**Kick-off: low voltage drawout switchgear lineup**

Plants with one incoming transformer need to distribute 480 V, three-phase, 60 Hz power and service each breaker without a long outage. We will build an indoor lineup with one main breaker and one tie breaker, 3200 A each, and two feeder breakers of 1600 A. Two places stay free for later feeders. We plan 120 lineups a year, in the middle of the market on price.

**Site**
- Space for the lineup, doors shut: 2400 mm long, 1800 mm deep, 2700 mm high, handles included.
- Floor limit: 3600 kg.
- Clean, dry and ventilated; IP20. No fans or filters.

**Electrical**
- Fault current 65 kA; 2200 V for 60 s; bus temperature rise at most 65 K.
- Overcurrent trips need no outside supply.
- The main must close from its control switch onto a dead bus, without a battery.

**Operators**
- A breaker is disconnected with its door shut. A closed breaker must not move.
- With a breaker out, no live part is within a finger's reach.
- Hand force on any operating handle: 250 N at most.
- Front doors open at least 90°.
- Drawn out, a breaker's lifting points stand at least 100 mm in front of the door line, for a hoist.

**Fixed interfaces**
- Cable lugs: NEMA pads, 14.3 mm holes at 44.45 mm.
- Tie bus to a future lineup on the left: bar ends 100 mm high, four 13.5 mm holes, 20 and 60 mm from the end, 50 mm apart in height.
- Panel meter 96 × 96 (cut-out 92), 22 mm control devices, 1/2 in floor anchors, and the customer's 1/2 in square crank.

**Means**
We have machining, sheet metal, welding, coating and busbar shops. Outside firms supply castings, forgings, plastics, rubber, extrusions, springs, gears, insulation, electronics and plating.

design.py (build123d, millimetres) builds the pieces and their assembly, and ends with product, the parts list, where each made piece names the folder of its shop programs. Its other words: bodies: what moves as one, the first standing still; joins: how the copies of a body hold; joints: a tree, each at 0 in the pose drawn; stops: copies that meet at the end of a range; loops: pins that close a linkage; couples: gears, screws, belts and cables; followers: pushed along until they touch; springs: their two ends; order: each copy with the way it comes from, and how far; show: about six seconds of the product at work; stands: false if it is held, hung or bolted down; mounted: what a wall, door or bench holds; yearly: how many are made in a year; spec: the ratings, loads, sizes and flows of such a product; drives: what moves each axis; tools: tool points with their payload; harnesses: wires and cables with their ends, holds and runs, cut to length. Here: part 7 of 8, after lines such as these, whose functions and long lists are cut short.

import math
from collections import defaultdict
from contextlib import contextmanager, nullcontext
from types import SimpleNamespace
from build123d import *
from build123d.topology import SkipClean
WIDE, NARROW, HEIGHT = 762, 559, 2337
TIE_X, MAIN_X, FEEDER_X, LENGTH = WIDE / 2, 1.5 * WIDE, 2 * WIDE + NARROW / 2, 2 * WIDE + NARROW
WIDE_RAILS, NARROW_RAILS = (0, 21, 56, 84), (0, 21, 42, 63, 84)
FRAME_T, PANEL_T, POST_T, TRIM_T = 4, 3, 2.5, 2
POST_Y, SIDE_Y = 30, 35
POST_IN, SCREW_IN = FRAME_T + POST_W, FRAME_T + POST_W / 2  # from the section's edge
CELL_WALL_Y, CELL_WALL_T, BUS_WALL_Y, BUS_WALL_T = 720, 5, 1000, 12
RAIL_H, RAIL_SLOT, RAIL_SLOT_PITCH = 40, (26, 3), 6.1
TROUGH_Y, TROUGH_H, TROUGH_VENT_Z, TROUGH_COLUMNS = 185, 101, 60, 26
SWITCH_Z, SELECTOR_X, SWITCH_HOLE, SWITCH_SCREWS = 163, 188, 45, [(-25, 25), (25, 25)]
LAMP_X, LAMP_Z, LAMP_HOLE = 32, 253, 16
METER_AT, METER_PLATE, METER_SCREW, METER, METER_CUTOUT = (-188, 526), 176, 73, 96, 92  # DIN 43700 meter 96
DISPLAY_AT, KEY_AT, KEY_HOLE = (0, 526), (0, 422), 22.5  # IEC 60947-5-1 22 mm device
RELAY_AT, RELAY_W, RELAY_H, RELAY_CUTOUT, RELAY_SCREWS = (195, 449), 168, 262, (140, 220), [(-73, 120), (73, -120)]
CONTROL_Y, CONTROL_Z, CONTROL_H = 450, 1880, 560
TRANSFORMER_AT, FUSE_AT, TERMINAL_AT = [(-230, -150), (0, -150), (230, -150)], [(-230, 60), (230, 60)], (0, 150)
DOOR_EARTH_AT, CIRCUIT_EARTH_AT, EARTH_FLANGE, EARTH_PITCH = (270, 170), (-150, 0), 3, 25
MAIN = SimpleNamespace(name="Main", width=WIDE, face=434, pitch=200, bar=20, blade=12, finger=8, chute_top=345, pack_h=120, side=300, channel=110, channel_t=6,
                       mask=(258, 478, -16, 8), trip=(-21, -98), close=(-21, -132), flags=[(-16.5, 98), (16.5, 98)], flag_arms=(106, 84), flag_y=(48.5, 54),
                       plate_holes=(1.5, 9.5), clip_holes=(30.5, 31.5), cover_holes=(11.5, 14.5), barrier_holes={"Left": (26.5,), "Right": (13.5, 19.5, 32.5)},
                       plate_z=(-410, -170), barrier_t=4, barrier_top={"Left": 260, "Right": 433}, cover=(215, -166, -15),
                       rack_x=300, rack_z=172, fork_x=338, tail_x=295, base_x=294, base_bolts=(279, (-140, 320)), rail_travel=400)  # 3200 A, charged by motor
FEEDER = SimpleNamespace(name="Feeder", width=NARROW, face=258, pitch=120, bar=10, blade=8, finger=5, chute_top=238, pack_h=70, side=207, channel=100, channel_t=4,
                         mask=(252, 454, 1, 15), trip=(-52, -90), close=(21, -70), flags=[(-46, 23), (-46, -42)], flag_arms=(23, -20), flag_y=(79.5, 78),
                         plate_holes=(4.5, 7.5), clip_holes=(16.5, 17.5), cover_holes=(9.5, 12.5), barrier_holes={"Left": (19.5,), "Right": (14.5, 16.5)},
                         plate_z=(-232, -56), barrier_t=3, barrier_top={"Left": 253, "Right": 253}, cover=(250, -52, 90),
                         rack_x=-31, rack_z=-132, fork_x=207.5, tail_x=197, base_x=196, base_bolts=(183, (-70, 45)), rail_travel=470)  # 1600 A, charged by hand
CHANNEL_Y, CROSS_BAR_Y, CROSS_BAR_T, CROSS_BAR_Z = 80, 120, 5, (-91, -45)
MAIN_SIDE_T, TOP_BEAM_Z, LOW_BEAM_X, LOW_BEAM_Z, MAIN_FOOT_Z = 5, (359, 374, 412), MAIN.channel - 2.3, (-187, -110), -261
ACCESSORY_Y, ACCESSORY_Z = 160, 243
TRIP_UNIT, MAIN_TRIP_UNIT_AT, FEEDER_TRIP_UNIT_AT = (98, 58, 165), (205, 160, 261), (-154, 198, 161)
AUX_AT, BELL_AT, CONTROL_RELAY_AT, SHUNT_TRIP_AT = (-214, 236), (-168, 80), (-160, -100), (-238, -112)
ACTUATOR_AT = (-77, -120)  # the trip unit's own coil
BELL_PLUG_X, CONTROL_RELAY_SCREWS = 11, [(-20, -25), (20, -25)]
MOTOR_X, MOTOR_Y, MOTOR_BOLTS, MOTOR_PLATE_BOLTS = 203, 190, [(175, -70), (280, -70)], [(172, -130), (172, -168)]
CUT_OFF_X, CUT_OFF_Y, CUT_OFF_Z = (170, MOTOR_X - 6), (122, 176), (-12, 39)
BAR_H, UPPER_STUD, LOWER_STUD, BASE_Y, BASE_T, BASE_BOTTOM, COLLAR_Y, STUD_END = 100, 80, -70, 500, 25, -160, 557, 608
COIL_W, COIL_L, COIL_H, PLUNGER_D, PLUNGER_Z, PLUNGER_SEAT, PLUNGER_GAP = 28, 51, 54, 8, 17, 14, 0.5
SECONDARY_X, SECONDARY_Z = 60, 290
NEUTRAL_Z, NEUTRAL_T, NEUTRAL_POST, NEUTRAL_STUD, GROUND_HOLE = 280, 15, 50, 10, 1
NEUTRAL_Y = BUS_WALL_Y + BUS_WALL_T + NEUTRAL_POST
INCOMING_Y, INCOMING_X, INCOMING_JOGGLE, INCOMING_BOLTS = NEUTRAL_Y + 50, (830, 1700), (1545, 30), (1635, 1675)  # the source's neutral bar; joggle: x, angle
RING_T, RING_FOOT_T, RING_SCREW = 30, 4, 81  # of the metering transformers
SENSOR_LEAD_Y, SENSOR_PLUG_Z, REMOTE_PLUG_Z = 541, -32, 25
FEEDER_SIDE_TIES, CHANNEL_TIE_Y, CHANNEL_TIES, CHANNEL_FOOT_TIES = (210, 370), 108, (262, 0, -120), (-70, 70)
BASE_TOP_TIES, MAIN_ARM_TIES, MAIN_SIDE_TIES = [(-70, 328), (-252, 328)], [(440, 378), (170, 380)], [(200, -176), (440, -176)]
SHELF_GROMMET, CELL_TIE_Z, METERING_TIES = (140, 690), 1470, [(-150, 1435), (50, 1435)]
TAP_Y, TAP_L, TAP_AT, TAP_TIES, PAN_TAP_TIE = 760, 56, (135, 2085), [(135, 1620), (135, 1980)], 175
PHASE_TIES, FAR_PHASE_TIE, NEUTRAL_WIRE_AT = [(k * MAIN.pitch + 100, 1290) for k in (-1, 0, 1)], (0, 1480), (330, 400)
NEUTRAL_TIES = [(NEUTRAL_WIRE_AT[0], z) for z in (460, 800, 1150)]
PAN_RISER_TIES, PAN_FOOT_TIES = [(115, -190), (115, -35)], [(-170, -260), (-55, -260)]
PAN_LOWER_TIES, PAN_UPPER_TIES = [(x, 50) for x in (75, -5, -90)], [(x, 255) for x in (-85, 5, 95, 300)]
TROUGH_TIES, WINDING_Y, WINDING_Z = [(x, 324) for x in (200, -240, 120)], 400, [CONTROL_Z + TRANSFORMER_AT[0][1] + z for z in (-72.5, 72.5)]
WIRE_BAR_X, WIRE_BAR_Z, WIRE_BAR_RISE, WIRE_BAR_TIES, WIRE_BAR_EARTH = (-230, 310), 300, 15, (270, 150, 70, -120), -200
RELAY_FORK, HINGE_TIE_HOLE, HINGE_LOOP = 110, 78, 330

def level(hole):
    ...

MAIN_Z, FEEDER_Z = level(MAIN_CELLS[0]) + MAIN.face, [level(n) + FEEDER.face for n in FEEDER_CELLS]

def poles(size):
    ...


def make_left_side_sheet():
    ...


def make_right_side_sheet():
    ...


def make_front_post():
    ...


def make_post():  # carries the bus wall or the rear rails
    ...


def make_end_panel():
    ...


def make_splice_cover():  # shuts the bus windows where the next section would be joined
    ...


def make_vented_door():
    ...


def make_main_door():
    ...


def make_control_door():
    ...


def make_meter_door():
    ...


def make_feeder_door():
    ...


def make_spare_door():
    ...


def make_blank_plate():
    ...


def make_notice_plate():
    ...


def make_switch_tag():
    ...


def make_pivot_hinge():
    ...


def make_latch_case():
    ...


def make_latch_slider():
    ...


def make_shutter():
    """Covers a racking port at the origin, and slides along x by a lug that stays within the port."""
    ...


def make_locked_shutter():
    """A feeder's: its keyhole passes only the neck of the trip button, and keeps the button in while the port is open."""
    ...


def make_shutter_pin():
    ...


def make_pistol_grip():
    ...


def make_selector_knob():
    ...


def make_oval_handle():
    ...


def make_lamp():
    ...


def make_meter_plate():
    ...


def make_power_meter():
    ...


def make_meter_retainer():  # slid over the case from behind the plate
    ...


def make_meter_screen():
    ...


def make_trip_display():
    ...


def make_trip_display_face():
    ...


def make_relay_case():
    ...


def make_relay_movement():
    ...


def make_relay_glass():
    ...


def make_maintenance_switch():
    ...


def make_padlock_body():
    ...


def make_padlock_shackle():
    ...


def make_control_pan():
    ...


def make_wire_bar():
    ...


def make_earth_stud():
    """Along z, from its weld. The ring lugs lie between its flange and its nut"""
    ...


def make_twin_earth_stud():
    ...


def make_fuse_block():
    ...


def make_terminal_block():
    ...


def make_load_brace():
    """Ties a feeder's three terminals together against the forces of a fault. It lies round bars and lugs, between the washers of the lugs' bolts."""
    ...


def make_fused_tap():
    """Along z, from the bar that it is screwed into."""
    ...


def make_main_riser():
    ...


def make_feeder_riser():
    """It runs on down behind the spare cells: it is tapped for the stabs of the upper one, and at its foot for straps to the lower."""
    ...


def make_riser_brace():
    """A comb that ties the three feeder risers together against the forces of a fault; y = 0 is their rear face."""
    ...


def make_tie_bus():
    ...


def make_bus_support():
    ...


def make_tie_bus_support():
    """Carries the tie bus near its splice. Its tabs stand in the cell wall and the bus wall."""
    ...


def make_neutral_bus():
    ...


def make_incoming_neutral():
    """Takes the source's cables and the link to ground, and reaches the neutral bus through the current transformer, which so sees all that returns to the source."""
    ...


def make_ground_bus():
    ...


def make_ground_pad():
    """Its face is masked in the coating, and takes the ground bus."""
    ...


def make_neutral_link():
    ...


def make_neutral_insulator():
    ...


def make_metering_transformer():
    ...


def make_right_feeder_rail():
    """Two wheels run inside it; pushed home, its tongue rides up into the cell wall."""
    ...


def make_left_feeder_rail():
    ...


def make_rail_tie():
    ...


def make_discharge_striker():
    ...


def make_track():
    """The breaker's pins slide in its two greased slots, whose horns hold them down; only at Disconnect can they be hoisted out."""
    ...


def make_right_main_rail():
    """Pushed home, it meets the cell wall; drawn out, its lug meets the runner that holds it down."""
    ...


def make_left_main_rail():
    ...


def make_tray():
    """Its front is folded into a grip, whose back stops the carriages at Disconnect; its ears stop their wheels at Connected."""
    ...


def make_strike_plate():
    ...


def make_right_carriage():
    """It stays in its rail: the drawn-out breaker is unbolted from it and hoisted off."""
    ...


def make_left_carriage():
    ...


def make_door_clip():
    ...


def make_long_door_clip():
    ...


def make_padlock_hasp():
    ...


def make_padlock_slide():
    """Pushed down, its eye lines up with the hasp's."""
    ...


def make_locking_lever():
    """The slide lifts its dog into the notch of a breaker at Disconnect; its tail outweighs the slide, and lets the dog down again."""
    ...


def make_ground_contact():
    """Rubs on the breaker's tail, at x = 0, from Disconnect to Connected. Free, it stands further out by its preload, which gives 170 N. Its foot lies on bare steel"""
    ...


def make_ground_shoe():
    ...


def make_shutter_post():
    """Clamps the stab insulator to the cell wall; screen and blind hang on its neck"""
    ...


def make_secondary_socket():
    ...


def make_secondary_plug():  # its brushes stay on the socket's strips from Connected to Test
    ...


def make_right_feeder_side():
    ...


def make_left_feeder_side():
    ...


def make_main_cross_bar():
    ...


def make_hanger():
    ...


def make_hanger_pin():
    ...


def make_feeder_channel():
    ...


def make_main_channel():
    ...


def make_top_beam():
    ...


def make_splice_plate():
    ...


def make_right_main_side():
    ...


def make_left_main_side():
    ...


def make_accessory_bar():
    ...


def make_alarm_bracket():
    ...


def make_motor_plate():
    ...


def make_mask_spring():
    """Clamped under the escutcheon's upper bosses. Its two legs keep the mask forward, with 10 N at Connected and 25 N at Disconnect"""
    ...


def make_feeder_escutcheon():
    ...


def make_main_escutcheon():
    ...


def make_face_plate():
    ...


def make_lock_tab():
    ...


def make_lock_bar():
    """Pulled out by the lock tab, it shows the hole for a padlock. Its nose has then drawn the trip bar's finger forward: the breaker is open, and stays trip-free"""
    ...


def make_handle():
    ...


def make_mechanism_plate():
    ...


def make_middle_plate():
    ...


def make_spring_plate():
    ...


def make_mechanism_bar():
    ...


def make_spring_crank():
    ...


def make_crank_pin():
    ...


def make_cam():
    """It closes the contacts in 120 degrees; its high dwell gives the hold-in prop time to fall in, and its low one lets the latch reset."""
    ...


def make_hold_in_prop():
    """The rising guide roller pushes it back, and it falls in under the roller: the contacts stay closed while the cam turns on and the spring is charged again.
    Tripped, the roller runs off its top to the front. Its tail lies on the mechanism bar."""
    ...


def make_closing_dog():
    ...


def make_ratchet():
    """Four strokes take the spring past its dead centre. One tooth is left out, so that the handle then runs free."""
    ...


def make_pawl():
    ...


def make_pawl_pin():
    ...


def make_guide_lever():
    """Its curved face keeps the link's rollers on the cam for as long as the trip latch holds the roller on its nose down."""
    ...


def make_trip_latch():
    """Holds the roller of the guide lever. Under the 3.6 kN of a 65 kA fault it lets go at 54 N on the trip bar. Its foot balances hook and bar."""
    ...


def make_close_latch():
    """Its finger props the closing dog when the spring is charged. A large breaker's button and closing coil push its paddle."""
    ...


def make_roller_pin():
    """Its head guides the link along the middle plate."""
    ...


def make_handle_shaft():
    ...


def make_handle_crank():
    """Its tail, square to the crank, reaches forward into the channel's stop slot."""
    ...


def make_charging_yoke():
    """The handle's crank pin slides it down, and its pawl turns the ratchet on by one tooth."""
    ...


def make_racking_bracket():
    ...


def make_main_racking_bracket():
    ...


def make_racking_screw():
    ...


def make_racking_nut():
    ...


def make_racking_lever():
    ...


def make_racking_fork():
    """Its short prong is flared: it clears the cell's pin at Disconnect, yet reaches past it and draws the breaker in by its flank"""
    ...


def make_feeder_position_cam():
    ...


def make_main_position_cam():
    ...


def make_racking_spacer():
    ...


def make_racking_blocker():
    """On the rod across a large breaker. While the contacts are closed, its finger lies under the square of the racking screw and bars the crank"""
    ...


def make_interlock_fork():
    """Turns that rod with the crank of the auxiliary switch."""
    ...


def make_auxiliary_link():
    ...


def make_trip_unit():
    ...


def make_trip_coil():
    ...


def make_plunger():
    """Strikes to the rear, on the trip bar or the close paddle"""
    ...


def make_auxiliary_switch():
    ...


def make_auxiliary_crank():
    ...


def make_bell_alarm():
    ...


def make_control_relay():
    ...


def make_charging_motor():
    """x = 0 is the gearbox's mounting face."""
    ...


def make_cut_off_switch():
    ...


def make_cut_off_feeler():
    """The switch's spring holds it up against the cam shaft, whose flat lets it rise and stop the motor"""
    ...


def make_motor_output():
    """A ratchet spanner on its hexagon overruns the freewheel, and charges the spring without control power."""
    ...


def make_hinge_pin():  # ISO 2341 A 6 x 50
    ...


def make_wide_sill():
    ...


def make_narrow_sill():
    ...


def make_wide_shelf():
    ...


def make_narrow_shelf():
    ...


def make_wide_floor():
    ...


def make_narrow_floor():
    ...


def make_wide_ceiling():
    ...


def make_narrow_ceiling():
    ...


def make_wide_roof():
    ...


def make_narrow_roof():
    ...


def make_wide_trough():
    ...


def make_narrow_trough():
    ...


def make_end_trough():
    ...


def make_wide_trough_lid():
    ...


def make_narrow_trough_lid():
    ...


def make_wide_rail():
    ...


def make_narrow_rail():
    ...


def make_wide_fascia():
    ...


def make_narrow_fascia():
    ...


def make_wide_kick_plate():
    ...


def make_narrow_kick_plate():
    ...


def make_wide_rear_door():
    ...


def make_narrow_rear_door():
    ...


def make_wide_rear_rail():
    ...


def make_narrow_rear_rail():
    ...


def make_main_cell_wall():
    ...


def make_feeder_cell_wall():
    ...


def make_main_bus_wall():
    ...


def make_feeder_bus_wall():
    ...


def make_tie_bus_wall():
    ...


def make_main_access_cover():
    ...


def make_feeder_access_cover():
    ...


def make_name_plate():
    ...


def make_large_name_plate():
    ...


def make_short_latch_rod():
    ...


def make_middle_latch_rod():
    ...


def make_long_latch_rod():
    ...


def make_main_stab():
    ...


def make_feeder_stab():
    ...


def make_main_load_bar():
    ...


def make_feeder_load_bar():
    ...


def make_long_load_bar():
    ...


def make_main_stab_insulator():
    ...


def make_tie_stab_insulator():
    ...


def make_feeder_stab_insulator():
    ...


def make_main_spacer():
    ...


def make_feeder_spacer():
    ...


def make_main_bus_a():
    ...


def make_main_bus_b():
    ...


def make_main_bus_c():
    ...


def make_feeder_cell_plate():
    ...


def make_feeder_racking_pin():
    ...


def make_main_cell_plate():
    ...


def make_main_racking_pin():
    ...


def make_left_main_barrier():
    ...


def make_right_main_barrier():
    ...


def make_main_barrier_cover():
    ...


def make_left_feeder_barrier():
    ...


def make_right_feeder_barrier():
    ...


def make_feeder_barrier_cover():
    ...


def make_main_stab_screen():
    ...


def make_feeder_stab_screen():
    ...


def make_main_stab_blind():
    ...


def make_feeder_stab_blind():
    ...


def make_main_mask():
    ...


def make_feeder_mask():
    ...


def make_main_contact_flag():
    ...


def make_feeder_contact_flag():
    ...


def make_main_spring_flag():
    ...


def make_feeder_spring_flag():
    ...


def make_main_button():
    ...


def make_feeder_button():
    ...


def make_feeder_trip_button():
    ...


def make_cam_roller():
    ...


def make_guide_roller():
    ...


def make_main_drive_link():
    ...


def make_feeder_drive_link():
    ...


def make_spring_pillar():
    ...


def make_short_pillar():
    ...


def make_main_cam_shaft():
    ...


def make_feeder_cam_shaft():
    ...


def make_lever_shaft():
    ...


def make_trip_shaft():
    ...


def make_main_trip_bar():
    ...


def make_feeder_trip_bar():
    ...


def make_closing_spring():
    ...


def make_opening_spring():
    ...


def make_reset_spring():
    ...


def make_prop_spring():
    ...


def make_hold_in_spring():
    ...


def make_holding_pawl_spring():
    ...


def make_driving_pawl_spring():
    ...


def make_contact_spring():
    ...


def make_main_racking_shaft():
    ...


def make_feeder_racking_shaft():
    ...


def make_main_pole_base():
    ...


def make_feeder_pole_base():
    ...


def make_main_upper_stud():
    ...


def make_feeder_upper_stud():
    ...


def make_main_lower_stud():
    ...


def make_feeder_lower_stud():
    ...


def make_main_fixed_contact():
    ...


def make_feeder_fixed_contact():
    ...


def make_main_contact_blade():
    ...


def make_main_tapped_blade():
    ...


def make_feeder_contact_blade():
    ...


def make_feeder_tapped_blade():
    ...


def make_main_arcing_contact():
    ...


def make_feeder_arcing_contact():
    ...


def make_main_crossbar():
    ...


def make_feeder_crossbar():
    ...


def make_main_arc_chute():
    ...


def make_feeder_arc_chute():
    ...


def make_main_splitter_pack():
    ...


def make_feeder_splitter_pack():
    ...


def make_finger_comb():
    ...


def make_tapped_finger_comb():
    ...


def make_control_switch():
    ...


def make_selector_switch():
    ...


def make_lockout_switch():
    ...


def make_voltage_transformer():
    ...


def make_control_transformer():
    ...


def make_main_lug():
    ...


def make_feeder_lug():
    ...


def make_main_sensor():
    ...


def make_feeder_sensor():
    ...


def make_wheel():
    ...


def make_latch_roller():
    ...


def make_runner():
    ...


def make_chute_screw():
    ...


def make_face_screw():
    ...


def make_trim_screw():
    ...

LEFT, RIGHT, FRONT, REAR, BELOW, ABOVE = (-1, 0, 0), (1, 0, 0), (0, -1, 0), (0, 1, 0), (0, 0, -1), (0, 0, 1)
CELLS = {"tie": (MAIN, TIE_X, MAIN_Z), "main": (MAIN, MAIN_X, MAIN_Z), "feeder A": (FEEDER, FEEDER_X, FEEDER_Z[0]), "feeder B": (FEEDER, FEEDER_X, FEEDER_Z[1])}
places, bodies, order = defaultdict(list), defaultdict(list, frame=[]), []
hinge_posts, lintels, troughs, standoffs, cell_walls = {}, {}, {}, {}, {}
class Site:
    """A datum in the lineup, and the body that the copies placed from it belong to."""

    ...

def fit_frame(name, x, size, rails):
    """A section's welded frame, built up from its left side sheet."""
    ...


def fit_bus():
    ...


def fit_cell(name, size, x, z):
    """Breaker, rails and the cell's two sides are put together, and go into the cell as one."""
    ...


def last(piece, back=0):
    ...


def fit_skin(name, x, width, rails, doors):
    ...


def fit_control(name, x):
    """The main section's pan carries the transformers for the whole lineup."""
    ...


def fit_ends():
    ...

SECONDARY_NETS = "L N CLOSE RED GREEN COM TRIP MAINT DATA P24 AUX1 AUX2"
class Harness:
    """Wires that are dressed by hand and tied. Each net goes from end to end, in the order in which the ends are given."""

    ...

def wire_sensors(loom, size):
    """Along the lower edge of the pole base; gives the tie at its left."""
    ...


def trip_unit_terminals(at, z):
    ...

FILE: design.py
def wire_main_breaker(name, breaker):
    """The closing pulse passes the bell alarm, the anti-pump relay and a contact that is shut while the breaker is open; the shunt trip is fed through one that is shut while it is closed."""
    loom, side, channel, base = Harness(name + " breaker", breaker, last("Bolt M6x35")), last("Left main side"), last("Main channel"), last("Main pole base")
    x, wall, y, low = -MAIN.channel - 9, MAIN_SIDE_T - MAIN.side, CHANNEL_TIE_Y, LOW_BEAM_Z[0] - 5
    plug = loom.end("plug", last("Secondary plug"), "screw", (SECONDARY_X - 30, 567, SECONDARY_Z + 2), LEFT, SECONDARY_NETS, REAR, 5.5)
    upper = loom.end("switch top", last("Auxiliary switch"), "spade 6.3", (AUX_AT[0], 125, AUX_AT[1] + 43), ABOVE, "COIL RED GREEN AUX2 SHUNT", pitch=15)
    lower = loom.end("switch bottom", last("Auxiliary switch"), "screw", (AUX_AT[0], 114, AUX_AT[1] - 43), BELOW, "PULSE L AUX1 TRIP", pitch=15)
    remote = loom.end("trip unit remote", last("Trip unit"), "screw", trip_unit_terminals(MAIN_TRIP_UNIT_AT, REMOTE_PLUG_Z - 2.5), LEFT, "COM MAINT DATA P24", ABOVE, 5)
    unit = loom.end("trip unit", last("Trip unit"), "screw", trip_unit_terminals(MAIN_TRIP_UNIT_AT, SENSOR_PLUG_Z - 2.5), LEFT, "SA+ SA- SB+ SB- SC+ SC- ACT+ ACT- BELL+ BELL-", ABOVE, 5)
    bell = loom.end("bell alarm", last("Bell alarm"), "screw", (BELL_AT[0] + BELL_PLUG_X, 104, BELL_AT[1] - 37), BELOW, "BELL+ BELL- CLOSE READY", pitch=5)
    relay = loom.end("relay", last("Control relay"), "screw", (CONTROL_RELAY_AT[0] - 8, 110, CONTROL_RELAY_AT[1] + 41), ABOVE, "READY PULSE N")
    shunt = loom.end("shunt trip", last("Shunt coil"), "screw", (SHUNT_TRIP_AT[0], y, SHUNT_TRIP_AT[1] - COIL_H / 2), BELOW, "SHUNT N", pitch=5)
    trip = loom.end("trip coil", last("Trip coil"), "lead", (ACTUATOR_AT[0], y + 12, ACTUATOR_AT[1] - COIL_H / 2), BELOW, "ACT+ ACT-", pitch=5)
    close = loom.end("closing coil", last("Closing coil"), "screw", (-4, y, MAIN.close[1] - 20), LEFT, "COIL N", REAR)
    cut_off = loom.end("cut-off switch", last("Cut-off switch"), "screw", (182, 135, CUT_OFF_Z[0]), BELOW, "L RUN")
    motor = loom.end("motor", last("Charging motor"), "lead", (MOTOR_X + 26, 180, -84), BELOW, "RUN N", pitch=5)
    back = [loom.hold((u, BASE_Y + BASE_T + 8, z + 6), RIGHT, base) for u, z in BASE_TOP_TIES]
    arm = [loom.hold((wall + 8, *spot), REAR, side) for spot in MAIN_ARM_TIES]
    top, middle, bottom = (loom.hold((x, y, z), ABOVE, channel) for z in CHANNEL_TIES)
    crown, waist, foot = loom.hold((x, 100, 335), ABOVE), loom.hold((x, 96, 100), ABOVE), loom.hold((-200, y, -176), RIGHT)
    loom.run(plug, (-15, 567, 295), *back, (wall + 8, 533, 350), (wall + 8, 490, 378), *arm, (wall + 8, 125, 380), (-240, 106, 388), (x - 5, 100, 388),
             crown, top, (x, 92, 200), (x, 91, 150), waist, middle, bottom, (x - 5, y, -176), foot, (wall + 12, 125, -176),
             *(loom.hold((wall + 5, *spot), REAR, side) for spot in MAIN_SIDE_TIES), (wall + 8, 505, -176), wire_sensors(loom, MAIN))
    loom.run(upper, (AUX_AT[0], 125, 330), (-170, 108, 362), (x - 10, 100, 362), crown)
    loom.run(lower, (AUX_AT[0] - 5, 92, 168), (-190, 92, 140), (-135, 92, 135), waist)
    loom.run(bell, (BELL_AT[0] + 9, 98, 10), (-133, 98, 8), (x - 8, 94, 50), waist)
    loom.run(relay, (CONTROL_RELAY_AT[0] - 8, 108, -32), (x - 6, y, -32), middle)
    bar = [loom.hold((u, ACCESSORY_Y - 7.5, ACCESSORY_Z), RIGHT, last("Accessory bar")) for u in (-50, 60)]
    loom.run(crown, (x + 2, 115, 372), (-95, 150, 360), (-92, 152, 255), *bar, unit)
    loom.run(bar[1], (105, 140, 275), remote)
    under = [loom.hold((u, CHANNEL_Y + 6, low), RIGHT, channel) for u in CHANNEL_FOOT_TIES]
    branch = loom.hold((115, 92, low - 2), RIGHT)
    loom.run(bottom, (x - 16, y + 10, -158), (x - 16, 92, low), *under, branch, (MOTOR_X + 22, 100, low), (MOTOR_X + 26, 180, -135), motor)
    loom.run(branch, (150, 112, low), (178, 135, -150), (182, 135, -60), cut_off)
    loom.run(shunt, (SHUNT_TRIP_AT[0], y - 8, -165), foot)
    loom.run(trip, (ACTUATOR_AT[0], y + 12, low + 20), (-42, 104, low), under[0])
    loom.run(under[0], (-42, 98, low), (-38, y, -152), close)


def fuse_terminals(k, out, aside=0):
    return (FUSE_AT[k][0] + aside, CONTROL_Y - 25, CONTROL_Z + FUSE_AT[k][1] + 39 * out[2]), out


def wire_taps(section):
    """480 V from the fused taps on the incoming bars, ahead of the main breaker, to the fuse blocks. The pair from the neutral's transformer shares their way."""
    loom, wall, y, (hole_x, hole_z) = Harness("line taps", section, last("Grommet")), last("Main cell wall"), CELL_WALL_Y + CELL_WALL_T + 5.5, TAP_AT
    ties, tap_z = [loom.hold((u, y, z), ABOVE, wall) for u, z in TAP_TIES], MAIN_Z + LOWER_STUD
    feet = [loom.hold((u, y - 2, z), ABOVE, wall) for u, z in PHASE_TIES]
    for k, (phase, pole, (u, z)) in enumerate(zip("ABC", poles(MAIN), PHASE_TIES)):
        tap = loom.end("line " + phase, f"Fused tap-{k + 1}", "screw", (pole + MAIN.bar / 2 + TAP_L, TAP_Y, tap_z), RIGHT, phase, REAR)
        between = [loom.hold((FAR_PHASE_TIE[0], y - 2, FAR_PHASE_TIE[1]), RIGHT, wall)] if phase == "A" else []
        loom.run(tap, (u, TAP_Y, tap_z), (u, TAP_Y - 10, z - 80), feet[k], (u, y, z + 40), *between, (hole_x, y, TAP_TIES[0][1] - 80), ties[0])
    u, z = NEUTRAL_WIRE_AT
    ring = loom.end("neutral current", last("Metering transformer"), "screw", (WIDE / 2 - FRAME_T - RING_T, INCOMING_Y + NEUTRAL_T / 2, NEUTRAL_Z + 62), LEFT, "RESIDUAL IN", REAR)
    loom.run(ring, (u - 12, INCOMING_Y + NEUTRAL_T / 2, z - 30), (u, NEUTRAL_Y - 10, z), (u, BUS_WALL_Y - 30, z), (u, y + 4, z), *(loom.hold((v, y - 1, w), ABOVE, wall) for v, w in NEUTRAL_TIES), feet[2])
    control = loom.end("control fuses", "Fuse block-2", "screw", *fuse_terminals(1, ABOVE, 13), "B C", pitch=26)
    metering = loom.end("metering fuses", "Fuse block-1", "screw", *fuse_terminals(0, ABOVE), "A B C", pitch=26)
    right, left = (loom.hold((side * PAN_TAP_TIE, CONTROL_Y + PANEL_T + 6, hole_z), RIGHT, last("Control pan")) for side in (1, -1))
    behind, before = loom.hold((hole_x, CONTROL_Y + 70, hole_z), FRONT), loom.hold((FUSE_AT[1][0], CONTROL_Y - 25, hole_z), FRONT)
    loom.run(*ties, (hole_x, y + 22, hole_z - 40), (hole_x, y + 15, hole_z), (hole_x, CELL_WALL_Y - 50, hole_z), behind)
    for tie, side, (x, _), ends in ((left, -1, FUSE_AT[0], [(FUSE_AT[0][0], CONTROL_Y - 30, hole_z), metering]), (right, 1, FUSE_AT[1], [before, control])):
        loom.run(behind, (hole_x + side * 2, CONTROL_Y + 11, hole_z), tie, (0.89 * x, CONTROL_Y + 36, hole_z), (x, CONTROL_Y + 36, hole_z), *ends)
    block_z = CONTROL_Z + TERMINAL_AT[1]
    loom.run(before, (FUSE_AT[1][0] - 20, CONTROL_Y - 65, hole_z), (120, CONTROL_Y - 55, block_z), (116, CONTROL_Y - 45, block_z - 52), loom.terminals("neutral", last("Terminal block"), BELOW))

def wire_primaries(section):
    """From the fuse blocks to the transformers."""
    loom = Harness("control primary", section, last("Grommet"))
    loom.run(loom.end("fuses", "Fuse block-2", "screw", *fuse_terminals(1, BELOW), "X1 H1 H2", pitch=26),
             loom.end("transformer", last("Control transformer"), "screw", (TRANSFORMER_AT[2][0], WINDING_Y, WINDING_Z[1]), ABOVE, "X1 H1 H2", pitch=20))
    loom, x = Harness("metering primary", section, last("Grommet")), FUSE_AT[0][0]
    fuses, fork = loom.end("fuses", "Fuse block-1", "screw", *fuse_terminals(0, BELOW), "HA HB HC", pitch=26), loom.hold((x, 415, 1865), BELOW)
    first, second = (loom.end(f"transformer {k + 1}", "Voltage transformer-1", "screw", (TRANSFORMER_AT[k][0], WINDING_Y, WINDING_Z[1]), ABOVE, nets, pitch=20) for k, nets in enumerate(("HA HB", "HB HC")))
    loom.run(fuses, fork, first)
    loom.run(fork, (x + 20, 415, 1842), (0, WINDING_Y, 1842), second)


def wire_pan(name, x):
    """From the cell and the transformers to the lower side of the terminal block."""
    loom, k, block = Harness(name + " pan", Site(Location((x, 0, 0))), last("Bolt M6x12")), 1 + (name == "main"), f"Terminal block-{1 + (name == 'main')}"
    pan, wall, y, (hole_x, hole_y), shelf_z = f"Control pan-{k}", f"Main cell wall-{k}", CONTROL_Y - 9, SHELF_GROMMET, level(WIDE_RAILS[2]) + RAIL_H / 2
    riser = [loom.hold((u, y, CONTROL_Z + z), ABOVE, pan) for u, z in PAN_RISER_TIES]
    row = [loom.hold((u, y, CONTROL_Z + z), RIGHT, pan) for u, z in PAN_LOWER_TIES]
    row_z, socket_z = CONTROL_Z + PAN_LOWER_TIES[0][1], MAIN_Z + SECONDARY_Z + 27
    if name == "main":
        loom.run(loom.end("fuse", "Fuse block-2", "screw", *fuse_terminals(1, ABOVE, -26), "L"), (195, 410, 2005), (165, 410, 1985), (140, 415, 1815), (117, 432, 1810), riser[1])
        loom.run(loom.end("transformer", "Control transformer-1", "screw", (TRANSFORMER_AT[2][0], WINDING_Y, WINDING_Z[0]), BELOW, "N"), (220, WINDING_Y, 1625), (135, 420, 1625), riser[0])
    fork = loom.hold((PAN_RISER_TIES[0][0], y, row_z - 35), ABOVE)
    loom.run(loom.terminals("supply", block, BELOW), (158, y, row_z + 20), fork)
    loom.run(*riser, fork, (PAN_RISER_TIES[0][0], y, row_z), *row, (-130, y, row_z), loom.terminals("control", block, BELOW))
    loom.run(row[1], (-43, y - 14, row_z + 12), loom.terminals("trip", block, BELOW))
    socket = loom.end("socket", f"Secondary socket-{k}", "screw", (SECONDARY_X + 32, 675, socket_z), RIGHT, SECONDARY_NETS, REAR, 5.5)
    top = loom.hold((hole_x, CELL_WALL_Y - 9, CELL_TIE_Z), ABOVE, wall)
    loom.run(socket, (hole_x - 5, 680, socket_z), top, (hole_x, hole_y, shelf_z - 25), (hole_x, hole_y, shelf_z + 45), (hole_x - 10, 600, shelf_z + 45), (120, 480, shelf_z + 20), (115, 425, shelf_z + 35), riser[0])
    if name == "main":
        stud = (CIRCUIT_EARTH_AT[0], CONTROL_Y - EARTH_FLANGE, CONTROL_Z + CIRCUIT_EARTH_AT[1])
        loom.run(loom.end("neutral earth", "Twin earth stud-1", "ring M6", (*stud[:2], stud[2] - EARTH_PITCH), RIGHT, "N", FRONT), (-108, y - 6, row_z - 55), (-122, y - 6, row_z - 8), row[-1])
        loom.run(loom.end("common earth", "Twin earth stud-1", "ring M6", stud, ABOVE, "IN", FRONT), (stud[0], y - 6, row_z - 12), row[-1])
        loom.run(row[0], (50, y - 16, row_z + 14), loom.terminals("metering", block, BELOW))
        ties = [loom.hold((u, CELL_WALL_Y - 5, z), RIGHT, wall) for u, z in METERING_TIES]
        loom.run(*ties, (hole_x - 25, CELL_WALL_Y - 12, METERING_TIES[0][1]), top)
        for n, (phase, u, hold) in enumerate(zip("ABC", poles(MAIN), [*ties, top])):
            ring = loom.end("current " + phase, f"Metering transformer-{n + 1}", "screw", (u, 683, MAIN_Z + UPPER_STUD + 72), ABOVE, f"I{phase} IN", REAR, 6)
            loom.run(ring, (u, 683, 1290), (u - 5, 700, 1400), hold)
        ties = [loom.hold((u, CONTROL_Y - 5, CONTROL_Z + z), RIGHT, pan) for u, z in PAN_FOOT_TIES]
        loom.run(*ties, (100, y - 8, 1625), riser[0])
        for n, nets in enumerate(("VA IN", "IN VC")):
            u = TRANSFORMER_AT[n][0]
            loom.run(loom.end(f"voltage {n + 1}", "Voltage transformer-1", "screw", (u, WINDING_Y, WINDING_Z[0]), BELOW, nets, pitch=20), (u, WINDING_Y + 10, 1620), ties[n])


def wire_door(name, x):
    """From the upper side of the terminal block, down the hinge post and along the door's wire bar."""
    loom, k, sill = Harness(name + " door", Site(Location((x, 0, 0))), f"@{name} upper door"), 1 + (name == "main"), level(WIDE_RAILS[2])
    block, y, z, bar_z = f"Terminal block-{k}", CONTROL_Y - 9, CONTROL_Z + PAN_UPPER_TIES[0][1], sill + WIRE_BAR_Z
    row = [loom.hold((u, y + 2 * (u < 50), z), RIGHT, f"Control pan-{k}") for u, _ in PAN_UPPER_TIES]
    for group, tie, (u, _) in zip(("control", "trip", "metering")[:k + 1], row, PAN_UPPER_TIES):
        loom.run(loom.terminals(group, block, ABOVE), (u - 45, y - 12, z - 10), tie)
    if name == "main":
        loom.run(loom.terminals("neutral", block, ABOVE), (120, y - 22, z - 25), (240, y - 20, z - 8), row[-1])
    post = loom.hold((WIDE / 2 - POST_IN - 10, POST_Y + 33, level(HINGE_TIE_HOLE)), ABOVE, hinge_posts[name])
    stations, radius = (WIRE_BAR_TIES, 7) if name == "tie" else (sorted((*WIRE_BAR_TIES, RELAY_FORK), reverse=True), 10)
    bar = {u: loom.hold((u, PANEL_T + WIRE_BAR_RISE + radius, bar_z), RIGHT, None if u == RELAY_FORK else f"Wire bar-{k}") for u in stations}
    hinge, right, middle, left = WIRE_BAR_TIES
    loom.run(*row, (345, y - 5, z), (345, 250, z + 10), (340, 65, z + 15), post)
    loom.run(post, (325, 60, bar_z + 130), (315, 40, bar_z + 15), bar[hinge], free=HINGE_LOOP)
    loom.run(*bar.values())
    devices = [("Selector switch-1", (-SELECTOR_X, 110, SWITCH_Z), "L PERMIT", left) if name == "tie" else ("Lockout switch-1", (SELECTOR_X, 110, SWITCH_Z), "L PERMIT FAULT N TRIP", right),
               (f"Control switch-{k}", (0, 110, SWITCH_Z), "PERMIT CLOSE L TRIP", middle),
               (f"Red lamp-{k}", (LAMP_X, 45, LAMP_Z), "RED N", middle), (f"Green lamp-{k}", (-LAMP_X, 45, LAMP_Z), "GREEN N", middle)]  # copy, terminals, nets, tie
    if name == "main":
        devices += [("Maintenance switch-1", (KEY_AT[0], 50, KEY_AT[1]), "COM MAINT", middle), ("Trip display-1", (DISPLAY_AT[0], 18, DISPLAY_AT[1]), "COM DATA P24", middle),
                    ("Power meter-1", (METER_AT[0], 58, METER_AT[1]), "L N VA IN VC IA IB IC RESIDUAL", left), ("Relay case-1", (RELAY_AT[0], 160, RELAY_AT[1] - 80), "L FAULT RESIDUAL IN", RELAY_FORK)]
    for copy, (u, back, height), nets, tie_x in devices:
        end = loom.end(copy[:-2].lower(), copy, "screw", (u, back, sill + height), REAR, nets, pitch=7)
        near = bar_z + math.copysign(15, height - WIRE_BAR_Z)
        loom.run(end, (u, max(back, 45) + 30, sill + height), (u, max(back, 45) + 30, near), (tie_x + math.copysign(35, u - tie_x), 45, near), bar[tie_x])
    stud = (DOOR_EARTH_AT[0], CONTROL_Y - EARTH_FLANGE, CONTROL_Z + DOOR_EARTH_AT[1])
    loom.run(loom.end("pan earth", f"Earth stud-{k}", "ring M6", stud, ABOVE, "PE", FRONT), (stud[0], y, z - 14), row[-1])
    loom.run(loom.end("door earth", f"Wire bar-{k}", "ring M4", (WIRE_BAR_EARTH, PANEL_T + WIRE_BAR_RISE, bar_z), RIGHT, "PE", REAR), bar[left])


def wire_link():
    """120 V from the main section to the tie section, through the trough."""
    loom, z, drops, ties = Harness("control supply", None, last("Grommet")), HEIGHT + PANEL_T + 4, [], []
    for k, name, x, spots in ((1, "tie", TIE_X, TROUGH_TIES[:1]), (2, "main", MAIN_X, TROUGH_TIES[1:])):
        loom.site = Site(Location((x, 0, 0)))
        ties += [loom.hold((u, TROUGH_Y + y - 6, z), RIGHT, troughs[name]) for u, y in spots]
        drops.append([loom.terminals("supply", f"Terminal block-{k}", ABOVE, f"block {k}"), (x + 160, 420, 2095), (x + 160, 420, 2160), (x + 160, 492, z + 2)])
    loom.site = Site(Location())
    loom.run(*drops[0], *ties, *drops[1][::-1])


# ---------------------------------------------------------------- the lineup
fit_frame("tie", TIE_X, MAIN, WIDE_RAILS)
fit_frame("main", MAIN_X, MAIN, WIDE_RAILS)
fit_frame("feeder", FEEDER_X, FEEDER, NARROW_RAILS)
fit_bus()
fit_control("tie", TIE_X)
fit_control("main", MAIN_X)
wire_link()
for cell_name, cell_place in CELLS.items():
    fit_cell(cell_name, *cell_place)
fit_skin("tie", TIE_X, WIDE, WIDE_RAILS, [("tie lower", "Vented door"), ("tie", "Main door"), ("tie upper", "Control door")])
fit_skin("main", MAIN_X, WIDE, WIDE_RAILS, [("main lower", "Vented door"), ("main", "Main door"), ("main upper", "Meter door")])
fit_skin("feeder", FEEDER_X, NARROW, NARROW_RAILS, [("spare D", "Spare door"), ("spare C", "Spare door"), ("feeder B", "Feeder door"), ("feeder A", "Feeder door")])
wire_door("tie", TIE_X)
wire_door("main", MAIN_X)
fit_ends()


def copies(name, piece):
    return [place * piece for place in places[name]]


if __name__ == "__main__":
    assembly = Compound(children=[
        *copies("Left side sheet", make_left_side_sheet()),  # Left side sheet
        *copies("Right side sheet", make_right_side_sheet()),  # Right side sheet
        *copies("Front post", make_front_post()),  # Front post
        *copies("Post", make_post()),  # Post
        *copies("End trough", make_end_trough()),  # End trough
        *copies("End panel", make_end_panel()),  # End panel
        *copies("Splice cover", make_splice_cover()),  # Splice cover
        *copies("Vented door", make_vented_door()),  # Vented door
        *copies("Main door", make_main_door()),  # Main door
        *copies("Control door", make_control_door()),  # Control door
        *copies("Meter door", make_meter_door()),  # Meter door
        *copies("Feeder door", make_feeder_door()),  # Feeder door
        *copies("Spare door", make_spare_door()),  # Spare door
        *copies("Blank plate", make_blank_plate()),  # Blank plate
        *copies("Control pan", make_control_pan()),  # Control pan
        *copies("Wire bar", make_wire_bar()),  # Wire bar
        *copies("Wide sill", make_wide_sill()),  # Wide sill
        *copies("Narrow sill", make_narrow_sill()),  # Narrow sill
        *copies("Wide shelf", make_wide_shelf()),  # Wide shelf
        *copies("Narrow shelf", make_narrow_shelf()),  # Narrow shelf
        *copies("Wide floor", make_wide_floor()),  # Wide floor
        *copies("Narrow floor", make_narrow_floor()),  # Narrow floor
        *copies("Wide ceiling", make_wide_ceiling()),  # Wide ceiling
        *copies("Narrow ceiling", make_narrow_ceiling()),  # Narrow ceiling
        *copies("Wide roof", make_wide_roof()),  # Wide roof
        *copies("Narrow roof", make_narrow_roof()),  # Narrow roof
        *copies("Wide trough", make_wide_trough()),  # Wide trough
        *copies("Narrow trough", make_narrow_trough()),  # Narrow trough
        *copies("Wide trough lid", make_wide_trough_lid()),  # Wide trough lid
        *copies("Narrow trough lid", make_narrow_trough_lid()),  # Narrow trough lid
        *copies("Wide rail", make_wide_rail()),  # Wide rail
        *copies("Narrow rail", make_narrow_rail()),  # Narrow rail
        *copies("Wide fascia", make_wide_fascia()),  # Wide fascia
        *copies("Narrow fascia", make_narrow_fascia()),  # Narrow fascia
        *copies("Wide kick plate", make_wide_kick_plate()),  # Wide kick plate
        *copies("Narrow kick plate", make_narrow_kick_plate()),  # Narrow kick plate
        *copies("Wide rear door", make_wide_rear_door()),  # Wide rear door
        *copies("Narrow rear door", make_narrow_rear_door()),  # Narrow rear door
        *copies("Wide rear rail", make_wide_rear_rail()),  # Wide rear rail
        *copies("Narrow rear rail", make_narrow_rear_rail()),  # Narrow rear rail
        *copies("Main cell wall", make_main_cell_wall()),  # Main cell wall
        *copies("Feeder cell wall", make_feeder_cell_wall()),  # Feeder cell wall
        *copies("Main bus wall", make_main_bus_wall()),  # Main bus wall
        *copies("Feeder bus wall", make_feeder_bus_wall()),  # Feeder bus wall
        *copies("Tie bus wall", make_tie_bus_wall()),  # Tie bus wall
        *copies("Main access cover", make_main_access_cover()),  # Main access cover
        *copies("Feeder access cover", make_feeder_access_cover()),  # Feeder access cover
        *copies("Name plate", make_name_plate()),  # Name plate
        *copies("Large name plate", make_large_name_plate()),  # Large name plate
        *copies("Notice plate", make_notice_plate()),  # Notice plate
        *copies("Switch tag", make_switch_tag()),  # Switch tag
        *copies("Meter plate", make_meter_plate()),  # Meter plate
        *copies("Short latch rod", make_short_latch_rod()),  # Short latch rod
        *copies("Middle latch rod", make_middle_latch_rod()),  # Middle latch rod
        *copies("Long latch rod", make_long_latch_rod()),  # Long latch rod
        *copies("Shutter", make_shutter()),  # Shutter
        *copies("Locked shutter", make_locked_shutter()),  # Locked shutter
        *copies("Shutter pin", make_shutter_pin()),  # Shutter pin
        *copies("Main stab", make_main_stab()),  # Main stab
        *copies("Feeder stab", make_feeder_stab()),  # Feeder stab
        *copies("Main load bar", make_main_load_bar()),  # Main load bar
        *copies("Feeder load bar", make_feeder_load_bar()),  # Feeder load bar
        *copies("Long load bar", make_long_load_bar()),  # Long load bar
        *copies("Main stab insulator", make_main_stab_insulator()),  # Main stab insulator
        *copies("Tie stab insulator", make_tie_stab_insulator()),  # Tie stab insulator
        *copies("Feeder stab insulator", make_feeder_stab_insulator()),  # Feeder stab insulator
        *copies("Main riser", make_main_riser()),  # Main riser
        *copies("Feeder riser", make_feeder_riser()),  # Feeder riser
        *copies("Main bus A", make_main_bus_a()),  # Main bus A
        *copies("Main bus B", make_main_bus_b()),  # Main bus B
        *copies("Main bus C", make_main_bus_c()),  # Main bus C
        *copies("Tie bus", make_tie_bus()),  # Tie bus
        *copies("Neutral bus", make_neutral_bus()),  # Neutral bus
        *copies("Incoming neutral", make_incoming_neutral()),  # Incoming neutral
        *copies("Neutral link", make_neutral_link()),  # Neutral link
        *copies("Main spacer", make_main_spacer()),  # Main spacer
        *copies("Feeder spacer", make_feeder_spacer()),  # Feeder spacer
        *copies("Ground bus", make_ground_bus()),  # Ground bus
        *copies("Ground pad", make_ground_pad()),  # Ground pad
        *copies("Bus support", make_bus_support()),  # Bus support
        *copies("Tie bus support", make_tie_bus_support()),  # Tie bus support
        *copies("Riser brace", make_riser_brace()),  # Riser brace
        *copies("Load brace", make_load_brace()),  # Load brace
        *copies("Feeder cell plate", make_feeder_cell_plate()),  # Feeder cell plate
        *copies("Feeder racking pin", make_feeder_racking_pin()),  # Feeder racking pin
        *copies("Right feeder rail", make_right_feeder_rail()),  # Right feeder rail
        *copies("Left feeder rail", make_left_feeder_rail()),  # Left feeder rail
        *copies("Rail tie", make_rail_tie()),  # Rail tie
        *copies("Track", make_track()),  # Track
        *copies("Right main rail", make_right_main_rail()),  # Right main rail
        *copies("Left main rail", make_left_main_rail()),  # Left main rail
        *copies("Right carriage", make_right_carriage()),  # Right carriage
        *copies("Left carriage", make_left_carriage()),  # Left carriage
        *copies("Door clip", make_door_clip()),  # Door clip
        *copies("Long door clip", make_long_door_clip()),  # Long door clip
        *copies("Padlock hasp", make_padlock_hasp()),  # Padlock hasp
        *copies("Padlock slide", make_padlock_slide()),  # Padlock slide
        *copies("Locking lever", make_locking_lever()),  # Locking lever
        *copies("Hanger", make_hanger()),  # Hanger
        *copies("Motor plate", make_motor_plate()),  # Motor plate
        *copies("Splice plate", make_splice_plate()),  # Splice plate
        *copies("Mechanism plate", make_mechanism_plate()),  # Mechanism plate
        *copies("Middle plate", make_middle_plate()),  # Middle plate
        *copies("Spring plate", make_spring_plate()),  # Spring plate
        *copies("Mechanism bar", make_mechanism_bar()),  # Mechanism bar
        *copies("Lock bar", make_lock_bar()),  # Lock bar
        *copies("Handle shaft", make_handle_shaft()),  # Handle shaft
        *copies("Handle crank", make_handle_crank()),  # Handle crank
        *copies("Charging yoke", make_charging_yoke()),  # Charging yoke
        *copies("Racking bracket", make_racking_bracket()),  # Racking bracket
        *copies("Main racking bracket", make_main_racking_bracket()),  # Main racking bracket
        *copies("Racking lever", make_racking_lever()),  # Racking lever
        *copies("Racking spacer", make_racking_spacer()),  # Racking spacer
        *copies("Main position cam", make_main_position_cam()),  # Main position cam
        *copies("Feeder position cam", make_feeder_position_cam()),  # Feeder position cam
        *copies("Interlock fork", make_interlock_fork()),  # Interlock fork
        *copies("Racking blocker", make_racking_blocker()),  # Racking blocker
        *copies("Main cell plate", make_main_cell_plate()),  # Main cell plate
        *copies("Main racking pin", make_main_racking_pin()),  # Main racking pin
        *copies("Left main barrier", make_left_main_barrier()),  # Left main barrier
        *copies("Right main barrier", make_right_main_barrier()),  # Right main barrier
        *copies("Main barrier cover", make_main_barrier_cover()),  # Main barrier cover
        *copies("Left feeder barrier", make_left_feeder_barrier()),  # Left feeder barrier
        *copies("Right feeder barrier", make_right_feeder_barrier()),  # Right feeder barrier
        *copies("Feeder barrier cover", make_feeder_barrier_cover()),  # Feeder barrier cover
        *copies("Tray", make_tray()),  # Tray
        *copies("Discharge striker", make_discharge_striker()),  # Discharge striker
        *copies("Ground contact", make_ground_contact()),  # Ground contact
        *copies("Ground shoe", make_ground_shoe()),  # Ground shoe
        *copies("Shutter post", make_shutter_post()),  # Shutter post
        *copies("Main stab screen", make_main_stab_screen()),  # Main stab screen
        *copies("Feeder stab screen", make_feeder_stab_screen()),  # Feeder stab screen
        *copies("Main stab blind", make_main_stab_blind()),  # Main stab blind
        *copies("Feeder stab blind", make_feeder_stab_blind()),  # Feeder stab blind
        *copies("Right feeder side", make_right_feeder_side()),  # Right feeder side
        *copies("Left feeder side", make_left_feeder_side()),  # Left feeder side
        *copies("Feeder channel", make_feeder_channel()),  # Feeder channel
        *copies("Main channel", make_main_channel()),  # Main channel
        *copies("Top beam", make_top_beam()),  # Top beam
        *copies("Right main side", make_right_main_side()),  # Right main side
        *copies("Left main side", make_left_main_side()),  # Left main side
        *copies("Accessory bar", make_accessory_bar()),  # Accessory bar
        *copies("Alarm bracket", make_alarm_bracket()),  # Alarm bracket
        *copies("Main cross bar", make_main_cross_bar()),  # Main cross bar
        *copies("Main mask", make_main_mask()),  # Main mask
        *copies("Feeder mask", make_feeder_mask()),  # Feeder mask
        *copies("Mask spring", make_mask_spring()),  # Mask spring
        *copies("Main escutcheon", make_main_escutcheon()),  # Main escutcheon
        *copies("Feeder escutcheon", make_feeder_escutcheon()),  # Feeder escutcheon
        *copies("Face plate", make_face_plate()),  # Face plate
        *copies("Lock tab", make_lock_tab()),  # Lock tab
        *copies("Main contact flag", make_main_contact_flag()),  # Main contact flag
        *copies("Main spring flag", make_main_spring_flag()),  # Main spring flag
        *copies("Feeder contact flag", make_feeder_contact_flag()),  # Feeder contact flag
        *copies("Feeder spring flag", make_feeder_spring_flag()),  # Feeder spring flag
        *copies("Main trip button", make_main_button()),  # Main trip button
        *copies("Main close button", make_main_button()),  # Main close button
        *copies("Feeder trip button", make_feeder_trip_button()),  # Feeder trip button
        *copies("Feeder close button", make_feeder_button()),  # Feeder close button
        *copies("Handle", make_handle()),  # Handle
        *copies("Hanger pin", make_hanger_pin()),  # Hanger pin
        *copies("Crank pin", make_crank_pin()),  # Crank pin
        *copies("Cam", make_cam()),  # Cam
        *copies("Closing dog", make_closing_dog()),  # Closing dog
        *copies("Hold-in prop", make_hold_in_prop()),  # Hold-in prop
        *copies("Ratchet", make_ratchet()),  # Ratchet
        *copies("Pawl", make_pawl()),  # Pawl
        *copies("Guide lever", make_guide_lever()),  # Guide lever
        *copies("Roller pin", make_roller_pin()),  # Roller pin
        *copies("Racking fork", make_racking_fork()),  # Racking fork
        *copies("Cam roller", make_cam_roller()),  # Cam roller
        *copies("Guide roller", make_guide_roller()),  # Guide roller
        *copies("Trip latch", make_trip_latch()),  # Trip latch
        *copies("Close latch", make_close_latch()),  # Close latch
        *copies("Spring crank", make_spring_crank()),  # Spring crank
        *copies("Spring pillar", make_spring_pillar()),  # Spring pillar
        *copies("Short pillar", make_short_pillar()),  # Short pillar
        *copies("Main cam shaft", make_main_cam_shaft()),  # Main cam shaft
        *copies("Feeder cam shaft", make_feeder_cam_shaft()),  # Feeder cam shaft
        *copies("Pawl pin", make_pawl_pin()),  # Pawl pin
        *copies("Lever shaft", make_lever_shaft()),  # Lever shaft
        *copies("Trip shaft", make_trip_shaft()),  # Trip shaft
        *copies("Main trip bar", make_main_trip_bar()),  # Main trip bar
        *copies("Feeder trip bar", make_feeder_trip_bar()),  # Feeder trip bar
        *copies("Closing spring", make_closing_spring()),  # Closing spring
        *copies("Opening spring", make_opening_spring()),  # Opening spring
        *copies("Reset spring", make_reset_spring()),  # Reset spring
        *copies("Prop spring", make_prop_spring()),  # Prop spring
        *copies("Hold-in spring", make_hold_in_spring()),  # Hold-in spring
        *copies("Holding pawl spring", make_holding_pawl_spring()),  # Holding pawl spring
        *copies("Driving pawl spring", make_driving_pawl_spring()),  # Driving pawl spring
        *copies("Contact spring", make_contact_spring()),  # Contact spring
        *copies("Racking screw", make_racking_screw()),  # Racking screw
        *copies("Racking nut", make_racking_nut()),  # Racking nut
        *copies("Main racking shaft", make_main_racking_shaft()),  # Main racking shaft
        *copies("Feeder racking shaft", make_feeder_racking_shaft()),  # Feeder racking shaft
        *copies("Main pole base", make_main_pole_base()),  # Main pole base
        *copies("Feeder pole base", make_feeder_pole_base()),  # Feeder pole base
        *copies("Main upper stud", make_main_upper_stud()),  # Main upper stud
        *copies("Feeder upper stud", make_feeder_upper_stud()),  # Feeder upper stud
        *copies("Main lower stud", make_main_lower_stud()),  # Main lower stud
        *copies("Feeder lower stud", make_feeder_lower_stud()),  # Feeder lower stud
        *copies("Main fixed contact", make_main_fixed_contact()),  # Main fixed contact
        *copies("Feeder fixed contact", make_feeder_fixed_contact()),  # Feeder fixed contact
        *copies("Main contact blade", make_main_contact_blade()),  # Main contact blade
        *copies("Main tapped blade", make_main_tapped_blade()),  # Main tapped blade
        *copies("Feeder contact blade", make_feeder_contact_blade()),  # Feeder contact blade
        *copies("Feeder tapped blade", make_feeder_tapped_blade()),  # Feeder tapped blade
        *copies("Main arcing contact", make_main_arcing_contact()),  # Main arcing contact
        *copies("Feeder arcing contact", make_feeder_arcing_contact()),  # Feeder arcing contact
        *copies("Main crossbar", make_main_crossbar()),  # Main crossbar
        *copies("Feeder crossbar", make_feeder_crossbar()),  # Feeder crossbar
        *copies("Main drive link", make_main_drive_link()),  # Main drive link
        *copies("Feeder drive link", make_feeder_drive_link()),  # Feeder drive link
        *copies("Auxiliary link", make_auxiliary_link()),  # Auxiliary link
        *copies("Main arc chute", make_main_arc_chute()),  # Main arc chute
        *copies("Feeder arc chute", make_feeder_arc_chute()),  # Feeder arc chute
        *copies("Main splitter pack", make_main_splitter_pack()),  # Main splitter pack
        *copies("Feeder splitter pack", make_feeder_splitter_pack()),  # Feeder splitter pack
        *copies("Finger comb", make_finger_comb()),  # Finger comb
        *copies("Tapped finger comb", make_tapped_finger_comb()),  # Tapped finger comb
        *copies("Pivot hinge", make_pivot_hinge()),  # Pivot hinge
        *copies("Strike plate", make_strike_plate()),  # Strike plate
        *copies("Hinge pin", make_hinge_pin()),  # Hinge pin
        *copies("Latch case", make_latch_case()),  # Latch case
        *copies("Latch slider", make_latch_slider()),  # Latch slider
        *copies("Control switch", make_control_switch()),  # Control switch
        *copies("Pistol grip", make_pistol_grip()),  # Pistol grip
        *copies("Selector switch", make_selector_switch()),  # Selector switch
        *copies("Selector knob", make_selector_knob()),  # Selector knob
        *copies("Lockout switch", make_lockout_switch()),  # Lockout switch
        *copies("Oval handle", make_oval_handle()),  # Oval handle
        *copies("Green lamp", make_lamp()),  # Green lamp
        *copies("Red lamp", make_lamp()),  # Red lamp
        *copies("Power meter", make_power_meter()),  # Power meter
        *copies("Meter retainer", make_meter_retainer()),  # Meter retainer
        *copies("Meter screen", make_meter_screen()),  # Meter screen
        *copies("Trip display", make_trip_display()),  # Trip display
        *copies("Trip display face", make_trip_display_face()),  # Trip display face
        *copies("Relay case", make_relay_case()),  # Relay case
        *copies("Relay movement", make_relay_movement()),  # Relay movement
        *copies("Relay glass", make_relay_glass()),  # Relay glass
        *copies("Maintenance switch", make_maintenance_switch()),  # Maintenance switch
        *copies("Padlock body", make_padlock_body()),  # Padlock body
        *copies("Padlock shackle", make_padlock_shackle()),  # Padlock shackle
        *copies("Voltage transformer", make_voltage_transformer()),  # Voltage transformer
        *copies("Control transformer", make_control_transformer()),  # Control transformer
        *copies("Fuse block", make_fuse_block()),  # Fuse block
        *copies("Fused tap", make_fused_tap()),  # Fused tap
        *copies("Terminal block", make_terminal_block()),  # Terminal block
        *copies("Earth stud", make_earth_stud()),  # Earth stud
        *copies("Twin earth stud", make_twin_earth_stud()),  # Twin earth stud
        *copies("Neutral insulator", make_neutral_insulator()),  # Neutral insulator
        *copies("Main lug", make_main_lug()),  # Main lug
        *copies("Feeder lug", make_feeder_lug()),  # Feeder lug
        *copies("Metering transformer", make_metering_transformer()),  # Metering transformer
        *copies("Main sensor", make_main_sensor()),  # Main sensor
        *copies("Feeder sensor", make_feeder_sensor()),  # Feeder sensor
        *copies("Wheel", make_wheel()),  # Wheel
        *copies("Runner", make_runner()),  # Runner
        *copies("Latch roller", make_latch_roller()),  # Latch roller
        *copies("Secondary socket", make_secondary_socket()),  # Secondary socket
        *copies("Secondary plug", make_secondary_plug()),  # Secondary plug
        *copies("Trip unit", make_trip_unit()),  # Trip unit
        *copies("Trip coil", make_trip_coil()),  # Trip coil
        *copies("Trip plunger", make_plunger()),  # Trip plunger
        *copies("Shunt coil", make_trip_coil()),  # Shunt coil
        *copies("Shunt plunger", make_plunger()),  # Shunt plunger
        *copies("Closing coil", make_trip_coil()),  # Closing coil
        *copies("Closing plunger", make_plunger()),  # Closing plunger
        *copies("Auxiliary switch", make_auxiliary_switch()),  # Auxiliary switch
        *copies("Auxiliary crank", make_auxiliary_crank()),  # Auxiliary crank
        *copies("Bell alarm", make_bell_alarm()),  # Bell alarm
        *copies("Control relay", make_control_relay()),  # Control relay

        *copies("Charging motor", make_charging_motor()),  # Charging motor
        *copies("Motor output", make_motor_output()),  # Motor output
        *copies("Cut-off switch", make_cut_off_switch()),  # Cut-off switch
        *copies("Cut-off feeler", make_cut_off_feeler()),  # Cut-off feeler
        *copies("Chute screw", make_chute_screw()),  # Chute screw
        *copies("Face screw", make_face_screw()),  # Face screw
        *copies("Trim screw", make_trim_screw()),  # Trim screw
        *copies("Fascia screw", make_trim_screw()),  # Fascia screw
